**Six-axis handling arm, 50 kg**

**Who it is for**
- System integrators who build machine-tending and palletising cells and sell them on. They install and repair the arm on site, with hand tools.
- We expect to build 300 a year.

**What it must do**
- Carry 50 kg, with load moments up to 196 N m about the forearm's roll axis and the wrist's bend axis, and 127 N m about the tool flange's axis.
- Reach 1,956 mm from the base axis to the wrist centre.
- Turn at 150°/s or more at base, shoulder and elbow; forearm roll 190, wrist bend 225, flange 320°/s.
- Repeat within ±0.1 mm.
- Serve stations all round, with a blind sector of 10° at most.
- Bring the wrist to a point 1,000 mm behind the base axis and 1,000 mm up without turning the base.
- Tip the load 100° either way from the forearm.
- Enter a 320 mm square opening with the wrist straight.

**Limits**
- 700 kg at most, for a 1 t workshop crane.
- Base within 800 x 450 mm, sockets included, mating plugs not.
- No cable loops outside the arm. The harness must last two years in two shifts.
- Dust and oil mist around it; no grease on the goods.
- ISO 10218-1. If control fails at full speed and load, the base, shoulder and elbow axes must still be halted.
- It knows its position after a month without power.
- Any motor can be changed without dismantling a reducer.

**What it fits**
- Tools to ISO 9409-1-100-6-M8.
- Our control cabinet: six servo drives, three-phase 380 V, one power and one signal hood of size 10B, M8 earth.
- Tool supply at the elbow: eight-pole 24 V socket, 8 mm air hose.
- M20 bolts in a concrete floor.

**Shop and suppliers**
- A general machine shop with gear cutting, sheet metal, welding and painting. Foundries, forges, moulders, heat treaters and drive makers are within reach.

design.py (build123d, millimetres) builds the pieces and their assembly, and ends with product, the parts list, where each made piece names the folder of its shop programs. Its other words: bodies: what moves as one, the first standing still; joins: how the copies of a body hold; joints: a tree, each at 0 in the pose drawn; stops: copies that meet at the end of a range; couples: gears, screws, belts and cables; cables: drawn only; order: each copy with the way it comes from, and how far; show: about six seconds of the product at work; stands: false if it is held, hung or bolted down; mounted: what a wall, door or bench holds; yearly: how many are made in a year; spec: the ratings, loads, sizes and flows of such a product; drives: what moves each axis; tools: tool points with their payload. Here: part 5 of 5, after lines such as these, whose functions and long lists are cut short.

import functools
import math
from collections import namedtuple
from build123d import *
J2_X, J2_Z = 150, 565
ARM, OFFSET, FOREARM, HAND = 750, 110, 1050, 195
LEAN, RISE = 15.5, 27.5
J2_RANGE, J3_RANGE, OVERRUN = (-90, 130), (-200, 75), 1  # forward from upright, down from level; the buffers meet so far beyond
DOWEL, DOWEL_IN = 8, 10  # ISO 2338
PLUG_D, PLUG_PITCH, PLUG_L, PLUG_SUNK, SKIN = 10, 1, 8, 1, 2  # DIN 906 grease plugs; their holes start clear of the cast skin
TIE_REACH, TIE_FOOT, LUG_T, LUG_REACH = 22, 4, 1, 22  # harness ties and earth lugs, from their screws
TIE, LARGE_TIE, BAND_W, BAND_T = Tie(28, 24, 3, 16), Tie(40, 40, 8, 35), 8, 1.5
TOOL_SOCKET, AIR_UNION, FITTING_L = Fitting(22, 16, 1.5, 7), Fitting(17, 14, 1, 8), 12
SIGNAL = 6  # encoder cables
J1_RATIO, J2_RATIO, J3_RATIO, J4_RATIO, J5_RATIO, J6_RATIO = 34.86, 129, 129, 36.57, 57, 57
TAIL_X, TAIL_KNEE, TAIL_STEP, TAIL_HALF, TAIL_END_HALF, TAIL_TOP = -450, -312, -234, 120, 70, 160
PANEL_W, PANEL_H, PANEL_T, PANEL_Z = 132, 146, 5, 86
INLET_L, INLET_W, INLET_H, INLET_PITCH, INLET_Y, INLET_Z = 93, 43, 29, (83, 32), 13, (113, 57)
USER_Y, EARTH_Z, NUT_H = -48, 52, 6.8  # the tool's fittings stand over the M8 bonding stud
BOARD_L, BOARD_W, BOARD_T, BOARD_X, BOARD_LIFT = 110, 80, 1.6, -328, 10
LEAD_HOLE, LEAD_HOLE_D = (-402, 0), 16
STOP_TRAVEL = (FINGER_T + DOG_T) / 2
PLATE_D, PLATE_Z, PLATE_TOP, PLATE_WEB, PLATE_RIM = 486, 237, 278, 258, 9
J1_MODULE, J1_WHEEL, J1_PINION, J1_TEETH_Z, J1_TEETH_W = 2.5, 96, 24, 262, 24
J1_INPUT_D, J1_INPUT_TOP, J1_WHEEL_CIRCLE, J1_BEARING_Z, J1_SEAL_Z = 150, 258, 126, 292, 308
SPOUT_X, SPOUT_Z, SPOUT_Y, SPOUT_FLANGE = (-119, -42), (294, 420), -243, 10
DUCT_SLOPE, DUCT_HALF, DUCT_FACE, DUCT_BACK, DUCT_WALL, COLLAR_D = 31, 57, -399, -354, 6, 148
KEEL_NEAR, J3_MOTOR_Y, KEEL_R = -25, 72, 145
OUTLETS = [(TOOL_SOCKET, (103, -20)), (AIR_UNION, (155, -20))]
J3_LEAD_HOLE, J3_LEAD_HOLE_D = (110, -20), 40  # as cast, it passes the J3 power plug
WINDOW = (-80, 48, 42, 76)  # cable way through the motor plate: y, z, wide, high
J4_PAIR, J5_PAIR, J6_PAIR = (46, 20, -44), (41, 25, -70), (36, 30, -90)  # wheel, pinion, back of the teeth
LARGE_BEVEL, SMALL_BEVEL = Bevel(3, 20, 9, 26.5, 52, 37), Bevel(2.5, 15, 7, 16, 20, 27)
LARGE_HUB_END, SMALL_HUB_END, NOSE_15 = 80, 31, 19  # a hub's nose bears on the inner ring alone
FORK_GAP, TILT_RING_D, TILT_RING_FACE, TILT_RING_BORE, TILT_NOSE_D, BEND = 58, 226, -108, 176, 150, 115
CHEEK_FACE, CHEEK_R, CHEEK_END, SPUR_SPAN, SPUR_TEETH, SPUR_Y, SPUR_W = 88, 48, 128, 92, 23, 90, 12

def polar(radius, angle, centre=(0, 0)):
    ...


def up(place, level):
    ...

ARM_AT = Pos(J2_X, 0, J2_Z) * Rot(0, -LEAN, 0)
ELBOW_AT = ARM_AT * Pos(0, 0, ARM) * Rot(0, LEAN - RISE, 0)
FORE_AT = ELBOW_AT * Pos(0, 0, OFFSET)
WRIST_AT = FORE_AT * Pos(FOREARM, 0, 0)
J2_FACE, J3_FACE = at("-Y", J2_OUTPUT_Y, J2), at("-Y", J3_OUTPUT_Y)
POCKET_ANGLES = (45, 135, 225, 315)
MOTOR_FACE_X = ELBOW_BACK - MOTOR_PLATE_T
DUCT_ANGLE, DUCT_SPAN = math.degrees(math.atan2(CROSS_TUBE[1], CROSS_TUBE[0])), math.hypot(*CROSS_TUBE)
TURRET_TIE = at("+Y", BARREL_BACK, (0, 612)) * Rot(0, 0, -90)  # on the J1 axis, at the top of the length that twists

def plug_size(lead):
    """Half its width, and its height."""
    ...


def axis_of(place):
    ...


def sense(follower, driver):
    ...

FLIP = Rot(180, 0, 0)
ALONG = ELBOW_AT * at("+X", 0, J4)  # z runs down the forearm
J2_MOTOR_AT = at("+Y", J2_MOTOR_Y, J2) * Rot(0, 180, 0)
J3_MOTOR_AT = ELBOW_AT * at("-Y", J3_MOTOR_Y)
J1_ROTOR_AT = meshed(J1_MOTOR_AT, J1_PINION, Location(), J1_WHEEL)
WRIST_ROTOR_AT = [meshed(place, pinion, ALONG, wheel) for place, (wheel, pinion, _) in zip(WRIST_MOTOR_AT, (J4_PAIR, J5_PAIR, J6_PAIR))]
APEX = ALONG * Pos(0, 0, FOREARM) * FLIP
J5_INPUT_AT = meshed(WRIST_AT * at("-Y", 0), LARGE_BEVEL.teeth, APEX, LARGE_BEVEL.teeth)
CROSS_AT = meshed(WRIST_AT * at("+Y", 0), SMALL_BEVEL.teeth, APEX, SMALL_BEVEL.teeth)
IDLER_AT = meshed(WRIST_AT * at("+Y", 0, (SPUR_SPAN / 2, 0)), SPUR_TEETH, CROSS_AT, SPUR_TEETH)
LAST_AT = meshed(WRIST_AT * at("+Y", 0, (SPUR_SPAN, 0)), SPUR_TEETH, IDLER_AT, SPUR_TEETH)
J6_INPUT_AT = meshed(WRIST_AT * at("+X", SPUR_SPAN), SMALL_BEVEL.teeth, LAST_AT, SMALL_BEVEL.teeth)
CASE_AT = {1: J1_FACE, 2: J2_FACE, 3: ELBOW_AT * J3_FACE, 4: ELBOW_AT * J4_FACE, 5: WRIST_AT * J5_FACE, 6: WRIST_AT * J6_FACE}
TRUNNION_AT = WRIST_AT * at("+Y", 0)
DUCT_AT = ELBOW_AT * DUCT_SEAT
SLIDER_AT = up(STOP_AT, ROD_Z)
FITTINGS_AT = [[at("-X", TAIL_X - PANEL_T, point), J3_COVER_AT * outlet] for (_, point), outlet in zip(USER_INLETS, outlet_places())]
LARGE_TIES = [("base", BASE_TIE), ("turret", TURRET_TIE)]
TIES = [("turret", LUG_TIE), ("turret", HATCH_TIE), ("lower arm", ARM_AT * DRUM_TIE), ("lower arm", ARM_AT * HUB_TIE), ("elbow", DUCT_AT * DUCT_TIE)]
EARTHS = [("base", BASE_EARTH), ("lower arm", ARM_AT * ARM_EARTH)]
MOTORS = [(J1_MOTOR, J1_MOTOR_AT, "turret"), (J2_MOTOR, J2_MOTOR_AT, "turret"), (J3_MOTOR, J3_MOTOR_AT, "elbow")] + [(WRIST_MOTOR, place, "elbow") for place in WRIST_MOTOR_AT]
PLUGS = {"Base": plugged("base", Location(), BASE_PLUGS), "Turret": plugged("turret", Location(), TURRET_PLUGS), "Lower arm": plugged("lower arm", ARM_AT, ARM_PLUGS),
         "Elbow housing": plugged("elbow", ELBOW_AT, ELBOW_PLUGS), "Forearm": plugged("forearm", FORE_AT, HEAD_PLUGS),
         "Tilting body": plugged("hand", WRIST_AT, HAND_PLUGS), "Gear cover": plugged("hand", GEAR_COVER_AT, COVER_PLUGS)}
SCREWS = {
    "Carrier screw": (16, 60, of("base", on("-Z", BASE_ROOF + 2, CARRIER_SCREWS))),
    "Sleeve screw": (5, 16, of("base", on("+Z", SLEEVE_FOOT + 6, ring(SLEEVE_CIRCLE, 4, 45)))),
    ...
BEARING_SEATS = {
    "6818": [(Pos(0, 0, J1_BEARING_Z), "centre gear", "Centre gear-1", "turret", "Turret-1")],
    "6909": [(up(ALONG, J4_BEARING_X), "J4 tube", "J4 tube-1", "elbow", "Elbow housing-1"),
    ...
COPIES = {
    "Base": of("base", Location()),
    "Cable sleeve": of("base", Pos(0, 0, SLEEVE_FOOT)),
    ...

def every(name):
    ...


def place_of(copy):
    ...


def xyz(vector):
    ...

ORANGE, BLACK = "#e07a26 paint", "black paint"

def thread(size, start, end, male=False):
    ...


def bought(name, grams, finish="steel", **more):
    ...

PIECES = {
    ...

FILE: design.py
    "Cheek seal": bought("lip seal 45 x 65 x 8", 20, "black rubber", material="rubber NBR"),
    "End cap": bought("sealing end cap 70 x 10", 30, "black rubber", material="rubber NBR"),
    "Circlip": bought("circlip DIN 472 42", 5, "blackened steel", material="spring steel", flexible=True),
    "Pinion circlip": bought("circlip DIN 472 47", 6, "blackened steel", material="spring steel", flexible=True),
    **{name: bought("circlip DIN 472 68", 16, "blackened steel", material="spring steel", flexible=True) for name in ("J4 circlip", "J5 circlip")},
    "Snap ring": bought("snap ring for a shaft of 45, 2.3 x 1.5", 4, "blackened steel", material="spring steel", flexible=True),
    "Idler washer": bought("washer DIN 9021 6.4", 3),
    "Wide washer": bought("washer DIN 9021 10.5", 12),
    "Cap washer": {"bought": "ISO7089 M10", "finish": "blackened steel"},
    "Key 8": bought("parallel key DIN 6885-3, low form B, 8 x 5 x 16", 5),
    "Key 6": bought("parallel key DIN 6885-3, low form B, 6 x 4 x 16", 3),
    "Key 5": bought("parallel key DIN 6885 B 5 x 5 x 14", 2.7),
    "Dowel": {"bought": f"ISO2338 {DOWEL}x{2 * DOWEL_IN}"},
    **{name: bought("taper screw plug DIN 906 M10 x 1", 3, finish, threads=[{**thread(PLUG_D, (0, 0, 0), (0, 0, -PLUG_L), True), "pitch": PLUG_PITCH}])
       for name, finish in (("Grease plug", "zinc steel"), ("Cap plug", ORANGE))},
}

BODIES = {}
for piece, places in COPIES.items():
    for copy, (body, _) in zip(every(piece), places):
        BODIES.setdefault(body, []).append(copy)


def motor_unit(axis):
    return [f"J{axis} motor {part}-1" if axis < 4 else f"Wrist motor {part}-{axis - 3}" for part in ("stator", "rotor", "brake", "encoder")]


def reducer_unit(axis):
    return [f"J{axis} reducer {part}-1" for part in ("case", "output", "input")]


def bearing(size, *numbers):
    return [f"Bearing {size} {side}-{number}" for number in numbers for side in ("inner", "outer")]


POWER_PLUGS = every("Large power plug") + every("J3 power plug") + every("Small power plug")
# No bearing has more than one ring pressed, on the bench or with a sleeve on that ring; the other slides on an h6 seat or into an H7 bore.
# The large bevel's two go onto a j5 journal, which swells by 0.01 when the bevel is pressed on its tube.
PRESSED = {"inner": {"6818": [1], "6909": [1, 4], "6703": [1, 2]}, "outer": {"6909": [5], "6906": [1, 2], "6006": [1], "6202": [1, 2], "6902": [1, 2, 3]}}
PIN_SEATS = {"Diamond pin": ("Base", "Lower arm", "Lower arm", "Forearm", "Wrist cap", "Tool flange", "Forearm", "Forearm", "Elbow housing", "Tilting body"),
             "Dowel": ("Elbow housing",)}
JOINS = [
    *[[f"Bearing {size} {side}-{number}", BEARING_SEATS[size][number - 1][k], "press"] for side, k in (("inner", 2), ("outer", 4)) for size, numbers in PRESSED[side].items() for number in numbers],
    ["J4 wheel-1", "J4 tube-1", "press"], ["Large bevel-1", "J5 tube-1", "press"],
    *[[copy, "J6 shaft-1", "press"] for copy in every("J6 shaft end") + every("Shaft pin")],
    *[[pin, f"{piece}-1", "press"] for name, seats in PIN_SEATS.items() for pin, piece in zip(every(name), seats)],
    # The plugs are pushed in and then held by their own latches
    *[[plug, motor_unit(axis)[k], "press"] for k, plugs in ((2, POWER_PLUGS), (3, every("Encoder plug"))) for axis, plug in enumerate(plugs, 1)],
    *[[plug, fitting, "press"] for plug, fitting in zip(every("Tool plug"), every("Tool socket"))],
    ["Sleeve seal-1", "Turret-1", "press"], ["Root seal-1", "Forearm-1", "press"], ["Cheek seal-1", "Tilting body-1", "press"], ["End cap-1", "Forearm-1", "press"],
    ["Lead grommet-1", "Base-1", "press"], ["Harness bush-1", "Shoulder duct-1", "press"], ["Harness bush-2", "Elbow duct-1", "press"],
    ["Hatch standoff-1", "Duct hatch-1", "press"],
    *[[clip, "Tilting body-1", "snap"] for clip in every("Circlip") + every("J5 circlip")],
    ["J4 circlip-1", "Elbow housing-1", "snap"], ["Pinion circlip-1", "Elbow housing-1", "snap"], ["Snap ring-1", "Large bevel-1", "snap"], ["Snap ring-2", "J5 input bevel-1", "snap"],
    *[[tube, "Stop slider-1", "glue"] for tube in every("Crush tube")], ["Name plate-1", "Lower arm-1", "glue"],
    ["Warning sign-1", "Turret-1", "glue"], ["Warning sign-2", "J3 motor cover-1", "glue"],
]

# Each hinge: what it stands on, what it moves, and the place whose z is its axis.
# The ranges are the controller's. The stops meet just beyond them: J1 by 2 degrees, J2 and J3 by 1.
# From 172 degrees of J1 on, the turret's dog takes the stop's slider along, which runs free on its rod.
J2_POSE, J3_POSE = -LEAN, LEAN - RISE
AXES = {"J1": ("base", "turret", Pos(0, 0, PLATE_Z), [-178, 178]),
        "J2": ("turret", "lower arm", J2_FACE * FLIP, [limit - J2_POSE for limit in J2_RANGE]),
        "J3": ("lower arm", "elbow", CASE_AT[3] * FLIP, [limit - J3_POSE for limit in J3_RANGE]),
        "J4": ("elbow", "forearm", CASE_AT[4], [-360, 360]),
        "J5": ("forearm", "hand", TRUNNION_AT, [-BEND, BEND]),
        "J6": ("hand", "flange", CASE_AT[6], [-360, 360])}
SHAFTS = {"centre gear": ("turret", Pos(0, 0, J1_BEARING_Z)), "J1 rotor": ("turret", J1_ROTOR_AT), "J2 rotor": ("turret", J2_MOTOR_AT), "J3 rotor": ("elbow", J3_MOTOR_AT),
          "J4 tube": ("elbow", ALONG), **{f"J{axis} rotor": ("elbow", place) for axis, place in enumerate(WRIST_ROTOR_AT, 4)},
          "J5 shaft": ("forearm", up(APEX, LARGE_BEVEL.back)), "J5 input": ("forearm", up(J5_INPUT_AT, LARGE_BEVEL.back)),
          "J6 shaft": ("forearm", up(APEX, SMALL_HUB_END)), "cross shaft": ("forearm", up(CROSS_AT, SPUR_Y)),
          "idler": ("hand", up(IDLER_AT, SPUR_Y)), "last shaft": ("hand", up(LAST_AT, SPUR_Y)), "J6 input": ("hand", up(J6_INPUT_AT, SMALL_BEVEL.back))}


def hinge(name, stands_on, moves, place, **more):
    return {"name": name, "type": "hinge", "on": stands_on, "moves": moves, "at": xyz(place.position), "axis": xyz(axis_of(place)), **more}


def reduced(shaft, axis, ratio):
    """An input turns as its output does, and against a case that turns."""
    same_way = round(axis_of(SHAFTS[shaft][1]).dot(axis_of(AXES[f"J{axis}"][2])))
    case_turns = -1 if axis in (1, 3) else 1
    return {"follows": shaft, "drive": f"J{axis}", "ratio": ratio * same_way * case_turns, "between": reducer_unit(axis)[:0:-1], "unit": True}


def geared(shaft, gear, teeth, driver, mate, mate_teeth):
    turned_round = math.prod(round(axis_of(SHAFTS[name][1]).dot(axis_of(place_of(copy)))) for name, copy in ((shaft, gear), (driver, mate)))
    return {"follows": shaft, "drive": driver, "ratio": sense(place_of(gear), place_of(mate)) * turned_round * mate_teeth / teeth, "between": [gear, mate]}


# The wrist is a differential: the J5 and J6 wheels also go round with J4, and the cross shaft with J5. Each couple names its main drive only
COUPLES = [
    reduced("centre gear", 1, J1_RATIO), geared("J1 rotor", "J1 pinion-1", J1_PINION, "centre gear", "Centre gear-1", J1_WHEEL),
    reduced("J2 rotor", 2, J2_RATIO), reduced("J3 rotor", 3, J3_RATIO),
    reduced("J4 tube", 4, J4_RATIO), geared("J4 rotor", "J4 pinion-1", J4_PAIR[1], "J4 tube", "J4 wheel-1", J4_PAIR[0]),
    reduced("J5 input", 5, J5_RATIO), geared("J5 shaft", "Large bevel-1", 1, "J5 input", "J5 input bevel-1", 1),
    geared("J5 rotor", "J5 pinion-1", J5_PAIR[1], "J5 shaft", "J5 wheel-1", J5_PAIR[0]),
    reduced("J6 input", 6, J6_RATIO), geared("last shaft", "Bevel shaft-2", 1, "J6 input", "Small bevel-2", 1),
    geared("idler", "Idler-1", 1, "last shaft", "Spur gear-2", 1), geared("cross shaft", "Spur gear-1", 1, "idler", "Idler-1", 1),
    geared("J6 shaft", "Small bevel-1", 1, "cross shaft", "Bevel shaft-1", 1), geared("J6 rotor", "J6 pinion-1", J6_PAIR[1], "J6 shaft", "J6 wheel-1", J6_PAIR[0]),
]

# Rated and peak torque at the joint: motor x ratio x 0.8, or the reducer's limit if that is less. Ratios 139, 129, 129, 84, 93 and 68.
# The J6 motor turns with J5 as well as with J4
DRIVES = [{"joint": f"J{axis}", "by": motor_unit(axis)[:2], "rated": rated, "peak": peak, "speed": speed, "brake": True, **({"with": "J4"} if axis > 4 else {})}
          for axis, (rated, peak, speed) in enumerate(((1960, 4900, 171), (3090, 7800, 171), (1490, 4000, 171), (255, 760, 215), (280, 840, 251), (167, 412, 365)), 1)]


# ---------------------------------------------------------------- harness
def station(body, frame, point, way, across=None):
    return body, frame, Vector(point), Vector(way).normalized(), across and Vector(across).normalized()


def strand(stations, slot=(0, 0)):
    """One cable's points along the bundle's middle; slot is its place across the bundle and through it."""
    points = []
    for body, frame, point, way, across in stations:
        point = point + across * slot[0] + way.cross(across) * slot[1] if across else point
        start = (frame * Pos(point)).position
        points.append([body, xyz(start), xyz((frame * Pos(point + way)).position - start)])
    return points


def tied(number):
    return station(*TIES[number - 1], (TIE_REACH, 0, TIE.lift), Y, X)


def loose_loop(frame, bodies, *points):
    """A turn of the bundle about the frame's y axis. Its first half goes with the first body, the rest with the second."""
    return [station(bodies[2 * k + 1 >= len(points)], frame, point, way, Y.cross(Vector(way))) for k, (point, way) in enumerate(points)]


WORLD, X, Y, Z = Location(), Vector(1, 0, 0), Vector(0, 1, 0), Vector(0, 0, 1)
SLOPE = Vector(polar(1, DUCT_SLOPE)[0], 0, polar(1, DUCT_SLOPE)[1])
SPOUT, DUCT_MIDDLE = sum(SPOUT_X) / 2, (DUCT_FACE + DUCT_BACK) / 2
J1_SAG, J1_BEND, J1_TOP = 28, 95, TURRET_TIE.position.Z + TIE_REACH  # the bundle's lowest point, its bend onto the axis, and its upper tie
J1_MIDDLE = 7  # the leads of the J1 and J2 motors lie on one side of the others, and shift the bundle's middle so far
J2_LOOP = loose_loop(ARM_AT, ("turret", "lower arm"), ((-9, -372, -16), (1, 0.4, 1)), ((-2, -319, 36), (-0.6, 1, 0.4)), ((-41, -268, 19), (-0.5, 0.5, -0.8)),
                     ((-23, -245, -42), (0.9, 0.1, -0.5)), ((35, -239, -30), (0.6, 0.1, 0.8)))
J3_LOOP = loose_loop(up(ARM_AT, ARM), ("lower arm", "elbow"), ((46, -272, 66), (-0.8, 0, 0.5)), ((-54, -264, 60), (-0.8, 0, -0.7)), ((-76, -270, 4), (0.2, -0.3, -1)),
                     ((-23, -294, -34), (1, -0.3, 0.1)), ((23, -325, -10), (0.5, -0.6, 0.7)))
THROUGH_J1 = [station(*LARGE_TIES[0], (TIE_REACH, 0, LARGE_TIE.lift), -X, -Y), station("base", WORLD, (-J1_BEND, 0, J1_SAG), X, -Y),
              station("base", WORLD, (0, 0, J1_SAG + J1_BEND), Z, -Y), station(*LARGE_TIES[1], (TIE_REACH, 0, LARGE_TIE.lift), X, -Z)]
TO_DRUM = [
    station("turret", WORLD, (-50, -18, J1_TOP + 48), (-1, -0.4, 0), (0.4, -1, 0.1)), station("turret", WORLD, (SPOUT - 12, -36, J1_TOP), (0.1, 0, -1), (1, -1.4, 0.1)), tied(1),
    station("turret", WORLD, (SPOUT, -43, 438), -Z, X), station("turret", WORLD, (SPOUT, -110, 372), -Y, X),
    station("turret", WORLD, (SPOUT, -328, 348), -Y, X), station("turret", WORLD, (SPOUT, DUCT_MIDDLE, 396), Z, X),
    station("turret", WORLD, (-51, DUCT_MIDDLE, 445), SLOPE, Y.cross(SLOPE)), tied(2), *J2_LOOP, tied(3),
]
TO_ELBOW = [
    *TO_DRUM, station("lower arm", ARM_AT, (14, -244, 68), (0, -0.2, 1), X), station("lower arm", ARM_AT, (14, -256, 180), Z, X),
    station("lower arm", ARM_AT, (36, -262, ARM - 160), Z, X), tied(4), *J3_LOOP, tied(5),
    station("elbow", DUCT_AT, (DUCT_SPAN - 46, 0, 29), X, -Y), station("elbow", DUCT_AT, (DUCT_SPAN, 0, -14), -Z, -Y),
    station("elbow", DUCT_AT, (DUCT_SPAN, 0, -200), -Z, -Y),
]
TO_WINDOW = [station("elbow", ELBOW_AT, (146, -66, 152), (-0.8, 0, -0.6), (0.6, 0, -0.8)), station("elbow", ELBOW_AT, (30, -76, 78), (-1, 0, -0.4), (0.4, 0, -1)),
             station("elbow", ELBOW_AT, (-70, *WINDOW[:2]), -X, -Z), station("elbow", ELBOW_AT, (MOTOR_FACE_X - 6, *WINDOW[:2]), -X, -Z)]
TO_J3 = [station("elbow", ELBOW_AT, (154, -57, 112), -Z, (1, -1, 0)), station("elbow", ELBOW_AT, (J3_LEAD_HOLE[0], 6, J3_LEAD_HOLE[1] + 31), (0, 1, -0.8), (0, -0.8, -1)),
         station("elbow", ELBOW_AT, (J3_LEAD_HOLE[0] + 4, J3_MOTOR_Y + 2, J3_LEAD_HOLE[1] + 5), Y, (-1, 0, -1))]


def free(body, frame, *points):
    return strand([station(body, frame, point, way) for point, way in points])


def trunk(route, slot):
    """One cable's points from the base's tie, up the J1 axis and on along that route."""
    return strand(THROUGH_J1, (slot[0], slot[1] - J1_MIDDLE)) + strand(route, slot)


def lead(axis, power, slot, route, tail, way):
    """From its inlet to its plug, which it enters along way, in the plug's own frame."""
    d, plug = (MOTORS[axis - 1][0].lead, POWER_PLUGS[axis - 1]) if power else (SIGNAL, f"Encoder plug-{axis}")
    start = free("base", WORLD, ((INLET_BACK, INLET_Y + 11 * (3.5 - axis), INLET_Z[0 if power else 1]), X))
    half, high = plug_size(d)
    end = free(MOTORS[axis - 1][2], place_of(plug), (Z * (high / 2) - way * (high / 2 if way.Z else half), way))
    return {"d": d, "finish": "orange rubber" if power else "green rubber", "through": start + trunk(route, slot) + tail + end}


def user_line(number, slot, finish, end, *loop):
    """From its fitting on the connector plate to its fitting on the J3 motor's cover. The loop inside the cover is long enough
    to plug it in and out with the cover drawn clear of the motor."""
    (inlet, outlet), d = FITTINGS_AT[number], OUTLETS[number][0].line
    start = free("base", inlet, (Z * -(FITTING_L + (0 if number else plug_size(d)[1])), -Z))
    through = start + trunk(TO_ELBOW + TO_J3[:-1], slot) + free("elbow", ELBOW_AT, *loop) + free("elbow", outlet, end)
    return {"d": d, "finish": finish, "through": through}


def at_lug(number, way):
    return free(*EARTHS[number - 1], ((LUG_REACH, 0, 3.5), way))


def earth(d, points):
    return {"d": d, "finish": "yellow rubber", "through": points}


WRIST_ROUTE, INLET_BACK = TO_ELBOW + TO_WINDOW, TAIL_X - PANEL_T + 12
# Supply, from the cabinet's six drives (three-phase 380 V, 10 kVA) through the power inlet; each power cable also has an earth core and the brake pair:
#   J1 drive, 11 A (32 A peak), 4 x 4 mm2, to Large power plug-1; J2 drive, 14 A (38 A peak), 4 x 4 mm2, to Large power plug-2;
#   J3 drive, 8 A (23 A peak), 4 x 1.5 mm2, to J3 power plug-1; J4 to J6 drives, 3 A (9 A peak) each, 4 x 0.75 mm2, to Small power plug-1 to 3.
# Brakes: 24 V, 4.5 A in all, from the cabinet's six brake outputs through the signal inlet. The stop buttons on cabinet and pendant open both contactors and drop the brakes.
# Encoders and thermal protectors: 5 V, 0.15 A each, from their drives through the signal inlet to Encoder plug-1 to 6.
# Back-up: 3.6 V, 0.3 mA, from the two cells on the Backup board, by a two-core lead to the signal inlet, where it joins the six encoder cables.
# Tool: 24 V, 2 A and six signals, from the cabinet's user outputs and inputs, by Tool socket-1 to Tool socket-2; air at 6 bar, by Air union-1 to Air union-2.
# Earth: 16 mm2 from the cabinet to the Earth stud; from there to the power inlet, and by Earth lug-1 and 2 to the base and the lower arm.
#   The motors' earth cores bond the turret and the elbow through their bare flanges. No wire goes past J4.
# Every lead that passes J1 is a PUR robot cable with fine-wire cores and a spiral screen, rated for a torsion of +/-360 degrees a metre; the air line is a PU hose.
#   At J1 the leads lie loose side by side between the two large ties, and twist. Between the two ties of the J2 loop and of the J3 loop their jackets
#   are left off, and the cores and screened pairs, 3 thick at most, lie loose in a greased braid and bend
CABLES = [
    lead(1, True, (-7, 19), [], free("turret", WORLD, ((0, 62, J1_TOP + 56), (-0.3, 1, 0))), Y),
    lead(1, False, (-17, 12), [], free("turret", WORLD, ((-22, 56, J1_TOP + 44), (-0.7, 1, 0))), Y),
    lead(2, True, (7, 19), [], free("turret", WORLD, ((21, 62, J1_TOP + 72), (0.1, 1, 0)), ((40, 200, J1_TOP + 30), (0.1, 1, -0.8))), X),
    lead(2, False, (17, 12), [], free("turret", WORLD, ((8, 62, J1_TOP + 78), Y), ((24, 220, J1_TOP + 10), (0.1, 1, -0.8)), ((40, 296, J2_Z + 14), (0.4, 1, -0.6))), -Z),
    lead(3, True, (7, 6.5), TO_ELBOW + TO_J3, free("elbow", ELBOW_AT, ((102.5, J3_MOTOR_Y + 101, 0), Y)), -Y),
    lead(3, False, (11, -1), TO_ELBOW + TO_J3, free("elbow", ELBOW_AT, ((104, J3_MOTOR_Y + 136, -24), Y), ((72, J3_MOTOR_Y + 188, 0), -X)), -Z),
    user_line(0, (4, -2.5), "grey rubber", ((7.5, 0, -FITTING_L - 5.5), -X), ((113, J3_MOTOR_Y + 3, -13), Y), ((118, 135, 8), Y), ((126, 235, 6), Y),
              ((130, 268, -29), -Z), ((132, 235, -62), -Y), ((131, 133, -62), -Y)),
    user_line(1, (10, -8), "blue plastic", (Z * -FITTING_L, Z), ((114, J3_MOTOR_Y + 23, -29), (0, 1, -0.4)), ((116, 150, -44), Y), ((118, 222, -40), Y),
              ((116, 250, -68), -Z), ((110, 222, -96), -Y), ((104, 188, -96), -Y), ((104, 155, -58), Z)),
    lead(4, True, (-4, 0), WRIST_ROUTE, free("elbow", ELBOW_AT, ((-196, -82, 62), (-1, 0, 0.2)), ((-234, -40, 88), (0, 1, 0.2)), ((-234, 18, 105), (0, 1, 0.25))), X),
    lead(4, False, (-11, 0), WRIST_ROUTE, free("elbow", ELBOW_AT, ((-230, -76, 60), (-1, 0, 0.2)), ((-266, -36, 88), (0, 1, 0.3))), X),
    lead(5, True, (-4, 8), WRIST_ROUTE, free("elbow", ELBOW_AT, ((-200, -66, 70), (-1, 0.2, 0))), -Z),
    lead(5, False, (-11, 6), WRIST_ROUTE, free("elbow", ELBOW_AT, ((-238, -64, 78), (-1, 0.2, 0))), -Z),
    lead(6, True, (-4, -8), WRIST_ROUTE, free("elbow", ELBOW_AT, ((-196, -80, 28), (-1, 0, -0.3)), ((-234, -38, 5), (0, 1, -0.2))), X),
    lead(6, False, (-11, -6), WRIST_ROUTE, free("elbow", ELBOW_AT, ((-232, -70, 32), (-1, 0, -0.2)), ((-266.5, -34, 12), (0, 1, -0.2))), X),
    {"d": 4, "finish": "red rubber", "through": free("base", WORLD, ((BOARD_X - BOARD_L / 2 + 5, 0, TAIL_TOP + BOARD_LIFT + BOARD_T + 2), -X), ((*LEAD_HOLE, TAIL_TOP - 4), -Z),
                                                     ((*LEAD_HOLE, TAIL_TOP - 18), -Z), ((TAIL_X + 48, 0, INLET_Z[1] + 44), -Z), ((INLET_BACK, 0, INLET_Z[1] + 11), -X))},
    earth(5, free("base", WORLD, ((TAIL_X + 8, USER_Y, EARTH_Z), X), ((TAIL_X + 40, -33, EARTH_Z + 25), (0, 0.5, 1)), ((INLET_BACK, INLET_Y - 30, INLET_Z[0] - 11), -X))),
    earth(4, free("base", WORLD, ((TAIL_X + 8, USER_Y, EARTH_Z), X)) + at_lug(1, -X)),
    earth(4, at_lug(1, X) + free("base", WORLD, ((-290, 26, 108), -Y)) + trunk(TO_DRUM, (3, -9.5)) + free("lower arm", ARM_AT, ((0, -254, 45), -X)) + at_lug(2, -X)),
]


# ---------------------------------------------------------------- order of assembly
def put(what, way=1, travel=1500):
    """A piece's name stands for all its copies. way: a vector, or 1 or -1 along the first copy's own z."""
    names = [copy for name in ([what] if isinstance(what, str) else what) for copy in (every(name) if name in COPIES else [name])]
    way = axis_of(place_of(names[0])) * way if isinstance(way, int) else way
    return {"put": names, "from": xyz(way), "travel": travel}


def group(name, *inside):
    return {"group": name, "steps": list(inside)}


def key_in(key, then):
    """A key is pressed into its seat from the side, inside the gear room."""
    return {"put": [key], "path": [xyz(axis_of(place_of(key)) * 4), xyz(then * 500)]}


def tie_in(tie):
    """A saddle goes in through a mouth of the lower arm, and then outward to its seat."""
    return {"put": [tie], "path": [xyz(Y * -4), xyz(Plane(place_of(tie)).x_dir * -30), xyz(Y * -300)]}

def pocket_screws(k):
    """The three screws of one pocket of the forearm are laid in from the side."""
    outward = Plane(FORE_AT * Rot(POCKET_ANGLES[k] - 90, 0, 0)).z_dir
    return {"put": every("Forearm screw")[3 * k:3 * k + 3], "path": [xyz(AHEAD * (SCREWS["Forearm screw"][1] + 2)), xyz(outward * 400)]}


def grease_plugs(piece):
    return [put(copy, 1, 60) for copy, plug in zip(every("Grease plug"), COPIES["Grease plug"]) if any(plug is own for own in PLUGS[piece])]


def plug_in(axis):
    return [put(POWER_PLUGS[axis - 1]), put(f"Encoder plug-{axis}")]


def wrist_motor(axis, screw):
    return group(f"J{axis} motor", put(motor_unit(axis)), put(f"J{axis} pinion"), put(f"End washer-{axis - 3}"), put(screw), *plug_in(axis))


AHEAD, ABOVE = axis_of(ALONG), axis_of(ELBOW_AT)
ORDER = [
    group("turret",
          put(reducer_unit(1)), put("Centre gear"), put("Centre gear screw"), put(bearing("6818", 1)),
          group("turret casting", put("Turret"), put("Warning sign-1"), put("Sleeve seal", -1), put("J1 O-ring"), *grease_plugs("Turret"), put("Large harness tie-2", 1, 400), put("Tie screw-2"), put("Harness tie-1", 1, 400), put("Tie screw-3")),
          put("@turret casting", Z), put("J1 case screw")),
    put("Base"), put("Large harness tie-1"), put("Tie screw-1"), put("Earth lug-1"), put("Earth screw-1"), *grease_plugs("Base"),
    put("Sleeve O-ring"), put("Cable sleeve"), put("Sleeve screw"), put("Carrier O-ring"), put("Diamond pin-1", Z), put("J1 stop"), put("Stop screw"),
    group("slider", put("Stop slider"), put("Crush tube-1"), put("Crush tube-2")),
    put("@slider", Z), put("Stop rod"), put("Pinion washer-2"), put("Pinion washer-3"), put("Stop rod screw-1"), put("Stop rod screw-2"),
    put("Lead grommet"), put("Board spacer"), put("Backup board"), put("Board screw"), put("Battery box"), put("Box screw"),
    put("@turret", Z), put("Carrier screw"),
    group("J1 motor", put(motor_unit(1)), put("J1 pinion"), put("Pinion washer-1"), put("J1 pinion screw"), *plug_in(1)),
    group("J2 motor", put(motor_unit(2)), *plug_in(2)),
    put("Motor O-ring-1"), put("@J1 motor", Z), put("J1 motor screw"),
    # The J2 and J3 input gears are drawn onto their motors first, and go in and come out with them. Here each goes in with its reducer
    put("J2 case O-ring"), put(reducer_unit(2)), put("J2 case screw"), put("Motor O-ring-2"), put("@J2 motor", Y), put("J2 motor screw"), put("J2 draw screw"),
    group("lower arm", put("Lower arm"), put(["Diamond pin-2", "Diamond pin-3"], Y), put(["J2 O-ring", "J3 O-ring"]), put("Name plate"),
          *[put(copy) for name in ("Stop buffer", "Buffer screw", "J3 buffer", "J3 buffer screw") for copy in every(name)],
          *grease_plugs("Lower arm"), tie_in("Harness tie-3"), put("Tie screw-5"), put("Earth lug-2"), put("Earth screw-2")),
    put("@lower arm", -Y), put("J2 output screw"),
    group("forearm",
          put("Forearm"), *grease_plugs("Forearm"),
          group("shafts",
                put("J5 tube"), put("Key 6-2"),
                group("J6 shaft", put("J6 shaft"), *[put(copy) for copy in every("J6 shaft end") + every("Shaft pin")], put(bearing("6703", 1))),
                put("@J6 shaft", -AHEAD), put(bearing("6703", 2)), put("Support washer-2"),
                group("J5 bevel", put("Large bevel"), put(bearing("6909", 2)), put("Hub spacer"), put("Lock ring"), put(bearing("6909", 3)), put("Snap ring-1"), put(bearing("6202", 2), -1)),
                put("@J5 bevel", AHEAD), put("Bevel shim-1", -1), key_in("Key 5-2", AHEAD), put("Small bevel-1", -1), put("End washer-4"), put("End screw-2")),
          put("Bearing shim", -1), put("@shafts", AHEAD), put("Lock screw-1"), put("Lock screw-2"),
          put(bearing("6006", 1), -1), put("Root seal", -1), put("Diamond pin-4", -1), put("J4 O-ring"), put("End cap"),
          put("Tilting body", AHEAD), *grease_plugs("Tilting body"), put(["Diamond pin-7", "Diamond pin-8", "Diamond pin-10"], -1), put("Adapter O-ring"), put("J5 adapter"), put("Adapter screw"),
          group("J5 reducer",
                put(reducer_unit(5)), put("Input shim", -1), put("Key 8-3", 1, 40),
                group("J5 driven bevel", put("J5 input bevel"), put(bearing("6909", 4)), put("Snap ring-2")),
                put("@J5 driven bevel", Y), put("Wide washer"), put("J5 bevel screw")),
          put("J5 case O-ring"), put("@J5 reducer", -Y), put("J5 case screw"),
          group("wrist cap", put("Wrist cap"), put("Diamond pin-5", -1), put("Cap O-ring"), put("Cap plug")),
          put("@wrist cap", -Y), put("Cap washer"), put("Cap centre screw"), put("Cap rim screw"),
          group("trunnion", put("Trunnion"), put(bearing("6902", 1), -1), put("Bevel shim-2", -1), put("Bevel shaft-1", -1), put("Cross shaft spacer"), put(bearing("6902", 2)), put("Key 5-3")),
          put("Trunnion O-ring"), put("@trunnion", Y), put("Trunnion screw"), put("Cheek seal", -1), put(bearing("6909", 5)), put("J5 circlip"),
          put("Spur gear-1"), put("End washer-5"), put("End screw-3"),
          group("last shaft", put("Bevel shaft-2"), put("Bevel shim-3"), put(bearing("6302", 1)), put("Bearing spacer")),
          put("@last shaft", Y), put("Circlip-1"), put(bearing("6302", 2)), put("Circlip-2"), key_in("Key 5-4", Y), put("Spur gear-2"), put("End washer-6"), put("End screw-4"),
          group("idler", put("Idler"), put(bearing("6902", 3))),
          put("Idler pin"), put("@idler", Y), put("Idler washer"), put("Idler screw"), put("Cover gasket"), put("Gear cover"), put("Gear cover screw"), *grease_plugs("Gear cover"),
          group("J6 reducer", put(reducer_unit(6)), put("Bevel shim-4", -1), key_in("Key 5-5", -AHEAD), put("Small bevel-2", -1), put("End washer-7"), put("End screw-5")),
          put("J6 case O-ring"), put("@J6 reducer", AHEAD), put("J6 case screw"),
          group("flange", put("Tool flange"), put("Diamond pin-6", -1)),
          put("@flange", AHEAD), put("Flange screw")),
    group("elbow",
          put("Elbow housing"), put("Dowel"), put("Diamond pin-9", -1), *grease_plugs("Elbow housing"),
          put(bearing("6909", 1), -1), put("J4 circlip", -1), put(bearing("6906", 2), -1), put("Pinion circlip", -1),
          group("J4 tube", put("J4 tube"), put("Key 8-2")),
          put("@J4 tube", AHEAD), key_in("Key 8-1", -AHEAD), put("J4 wheel", -1),
          put("J3 case O-ring"), put(reducer_unit(3)), put("J3 case screw"), put("J4 case O-ring"), put(reducer_unit(4)), put("J4 case screw"),
          group("J3 motor", put(motor_unit(3)), *plug_in(3)),
          put("Motor O-ring-3"), put("@J3 motor", Y), put("J3 motor screw"), put("J3 draw screw"),
          put(bearing("6906", 1), -1), put("@forearm", AHEAD), *[pocket_screws(k) for k in range(len(POCKET_ANGLES))],
          group("J5 wheel", put("J5 wheel"), put(bearing("6202", 1), -1)),
          put("Support washer-1"), key_in("Key 6-1", -AHEAD), put("@J5 wheel", -AHEAD), key_in("Key 5-1", -AHEAD), put("J6 wheel", -1), put("End washer-8"), put("End screw-6"),
          group("motor plate", put("Motor plate"), put("Motor plate O-ring")),
          put("@motor plate", -AHEAD), put("Motor plate screw"), put("Wrist motor O-ring"),
          wrist_motor(4, "J4 pinion screw"), wrist_motor(5, "J5 pinion screw"), wrist_motor(6, "End screw-1"),
          put("@J4 motor", -AHEAD), put("@J5 motor", -AHEAD), put("@J6 motor", -AHEAD), put("Wrist motor screw")),
    put("@elbow", Y), put("J3 output screw"), tie_in("Harness tie-4"), put("Tie screw-6"),
    group("shoulder duct", put("Shoulder duct"), put("Harness bush-1"),
          group("hatch", put("Duct hatch"), put("Hatch standoff", -1), put("Harness tie-2"), put("Tie screw-4")),
          put("@hatch", Y), put("Hatch screw")),
    put("@shoulder duct", -Y), put("Shoulder duct screw"),
    group("elbow duct", put("Elbow duct"), put("Harness bush-2")),
    put("@elbow duct", -Y), put("Elbow duct screw"), put("Harness tie-5"), put("Tie screw-7"), put("Duct lid"), put("Duct lid screw"),
    group("J3 cover", put("J3 motor cover"), put("Warning sign-2"), put(["Tool socket-2", "Air union-2"]), put("Tool plug-2", 1, 30)),
    put("@J3 cover", Y), put("J3 cover screw"),
    put("Rear cover", -AHEAD), put(every("Rear cover screw")[:2]), {"put": ["Rear cover screw-3"], "path": [xyz(ABOVE * -14), xyz(AHEAD * -500)]},
    group("connector plate", put("Connector plate"), put(["Tool socket-1", "Air union-1"]), put("Earth stud"), put("Earth nut-1"), put("Earth nut-2"),
          put(["Power inlet", "Signal inlet"]), put("Inlet screw"), put("Tool plug-1")),
    put("@connector plate", -X), put("Panel screw"),
    put("Eye bolt", 1, 80),
]

product = {
    "name": "Six-axis handling arm, 50 kg",
    "yearly": 300,
    "pieces": PIECES,
    "bodies": BODIES,
    "joins": JOINS,
    "joints": [hinge(name, stands_on, moves, place, range=limits) for name, (stands_on, moves, place, limits) in AXES.items()]
              + [hinge(name, stands_on, name, place) for name, (stands_on, place) in SHAFTS.items()]
              + [{"name": "slider", "type": "slide", "on": "base", "moves": "slider", "at": xyz(SLIDER_AT.position), "axis": xyz(Y), "range": [-STOP_TRAVEL, STOP_TRAVEL]}],
    "stops": [{"joint": "slider", "at": way * STOP_TRAVEL, "between": [tube, "J1 stop-1"]} for way, tube in zip((1, -1), every("Crush tube"))],
    "couples": COUPLES,
    "drives": DRIVES,
    "tools": [{"on": "Tool flange-1", "at": xyz((WRIST_AT * Pos(HAND, 0, 0)).position), "payload_kg": 50}],
    "cables": CABLES,
    "order": ORDER,
    "show": [{"move": {"J1": -60, "J2": 55, "J3": 5, "J5": 57}, "seconds": 1.5},
             {"move": {"J2": 15, "J3": -5, "J5": 105}, "seconds": 1},
             {"move": {"J1": 120, "J4": 90, "J5": 45, "J6": 180}, "seconds": 2},
             {"move": {"J2": 60, "J3": 10, "J4": 0, "J5": 47}, "seconds": 1.2},
             {"move": {"J1": 0, "J2": 0, "J3": 0, "J5": 0, "J6": 0}, "seconds": 1.8}],
    "stands": False,
    "mounted": ["Base-1"],
    "spec": {"grams": 600000, "volts": 380, "mates": [["Tool flange-1", "PCD 100"]],
             "loads": [{"on": "Tool flange-1", "newtons": 490, "way": [0, 0, -1]}, *[{"joint": name, "newton_metres": moment} for name, moment in (("J4", 196), ("J5", 196), ("J6", 127))]]},
}
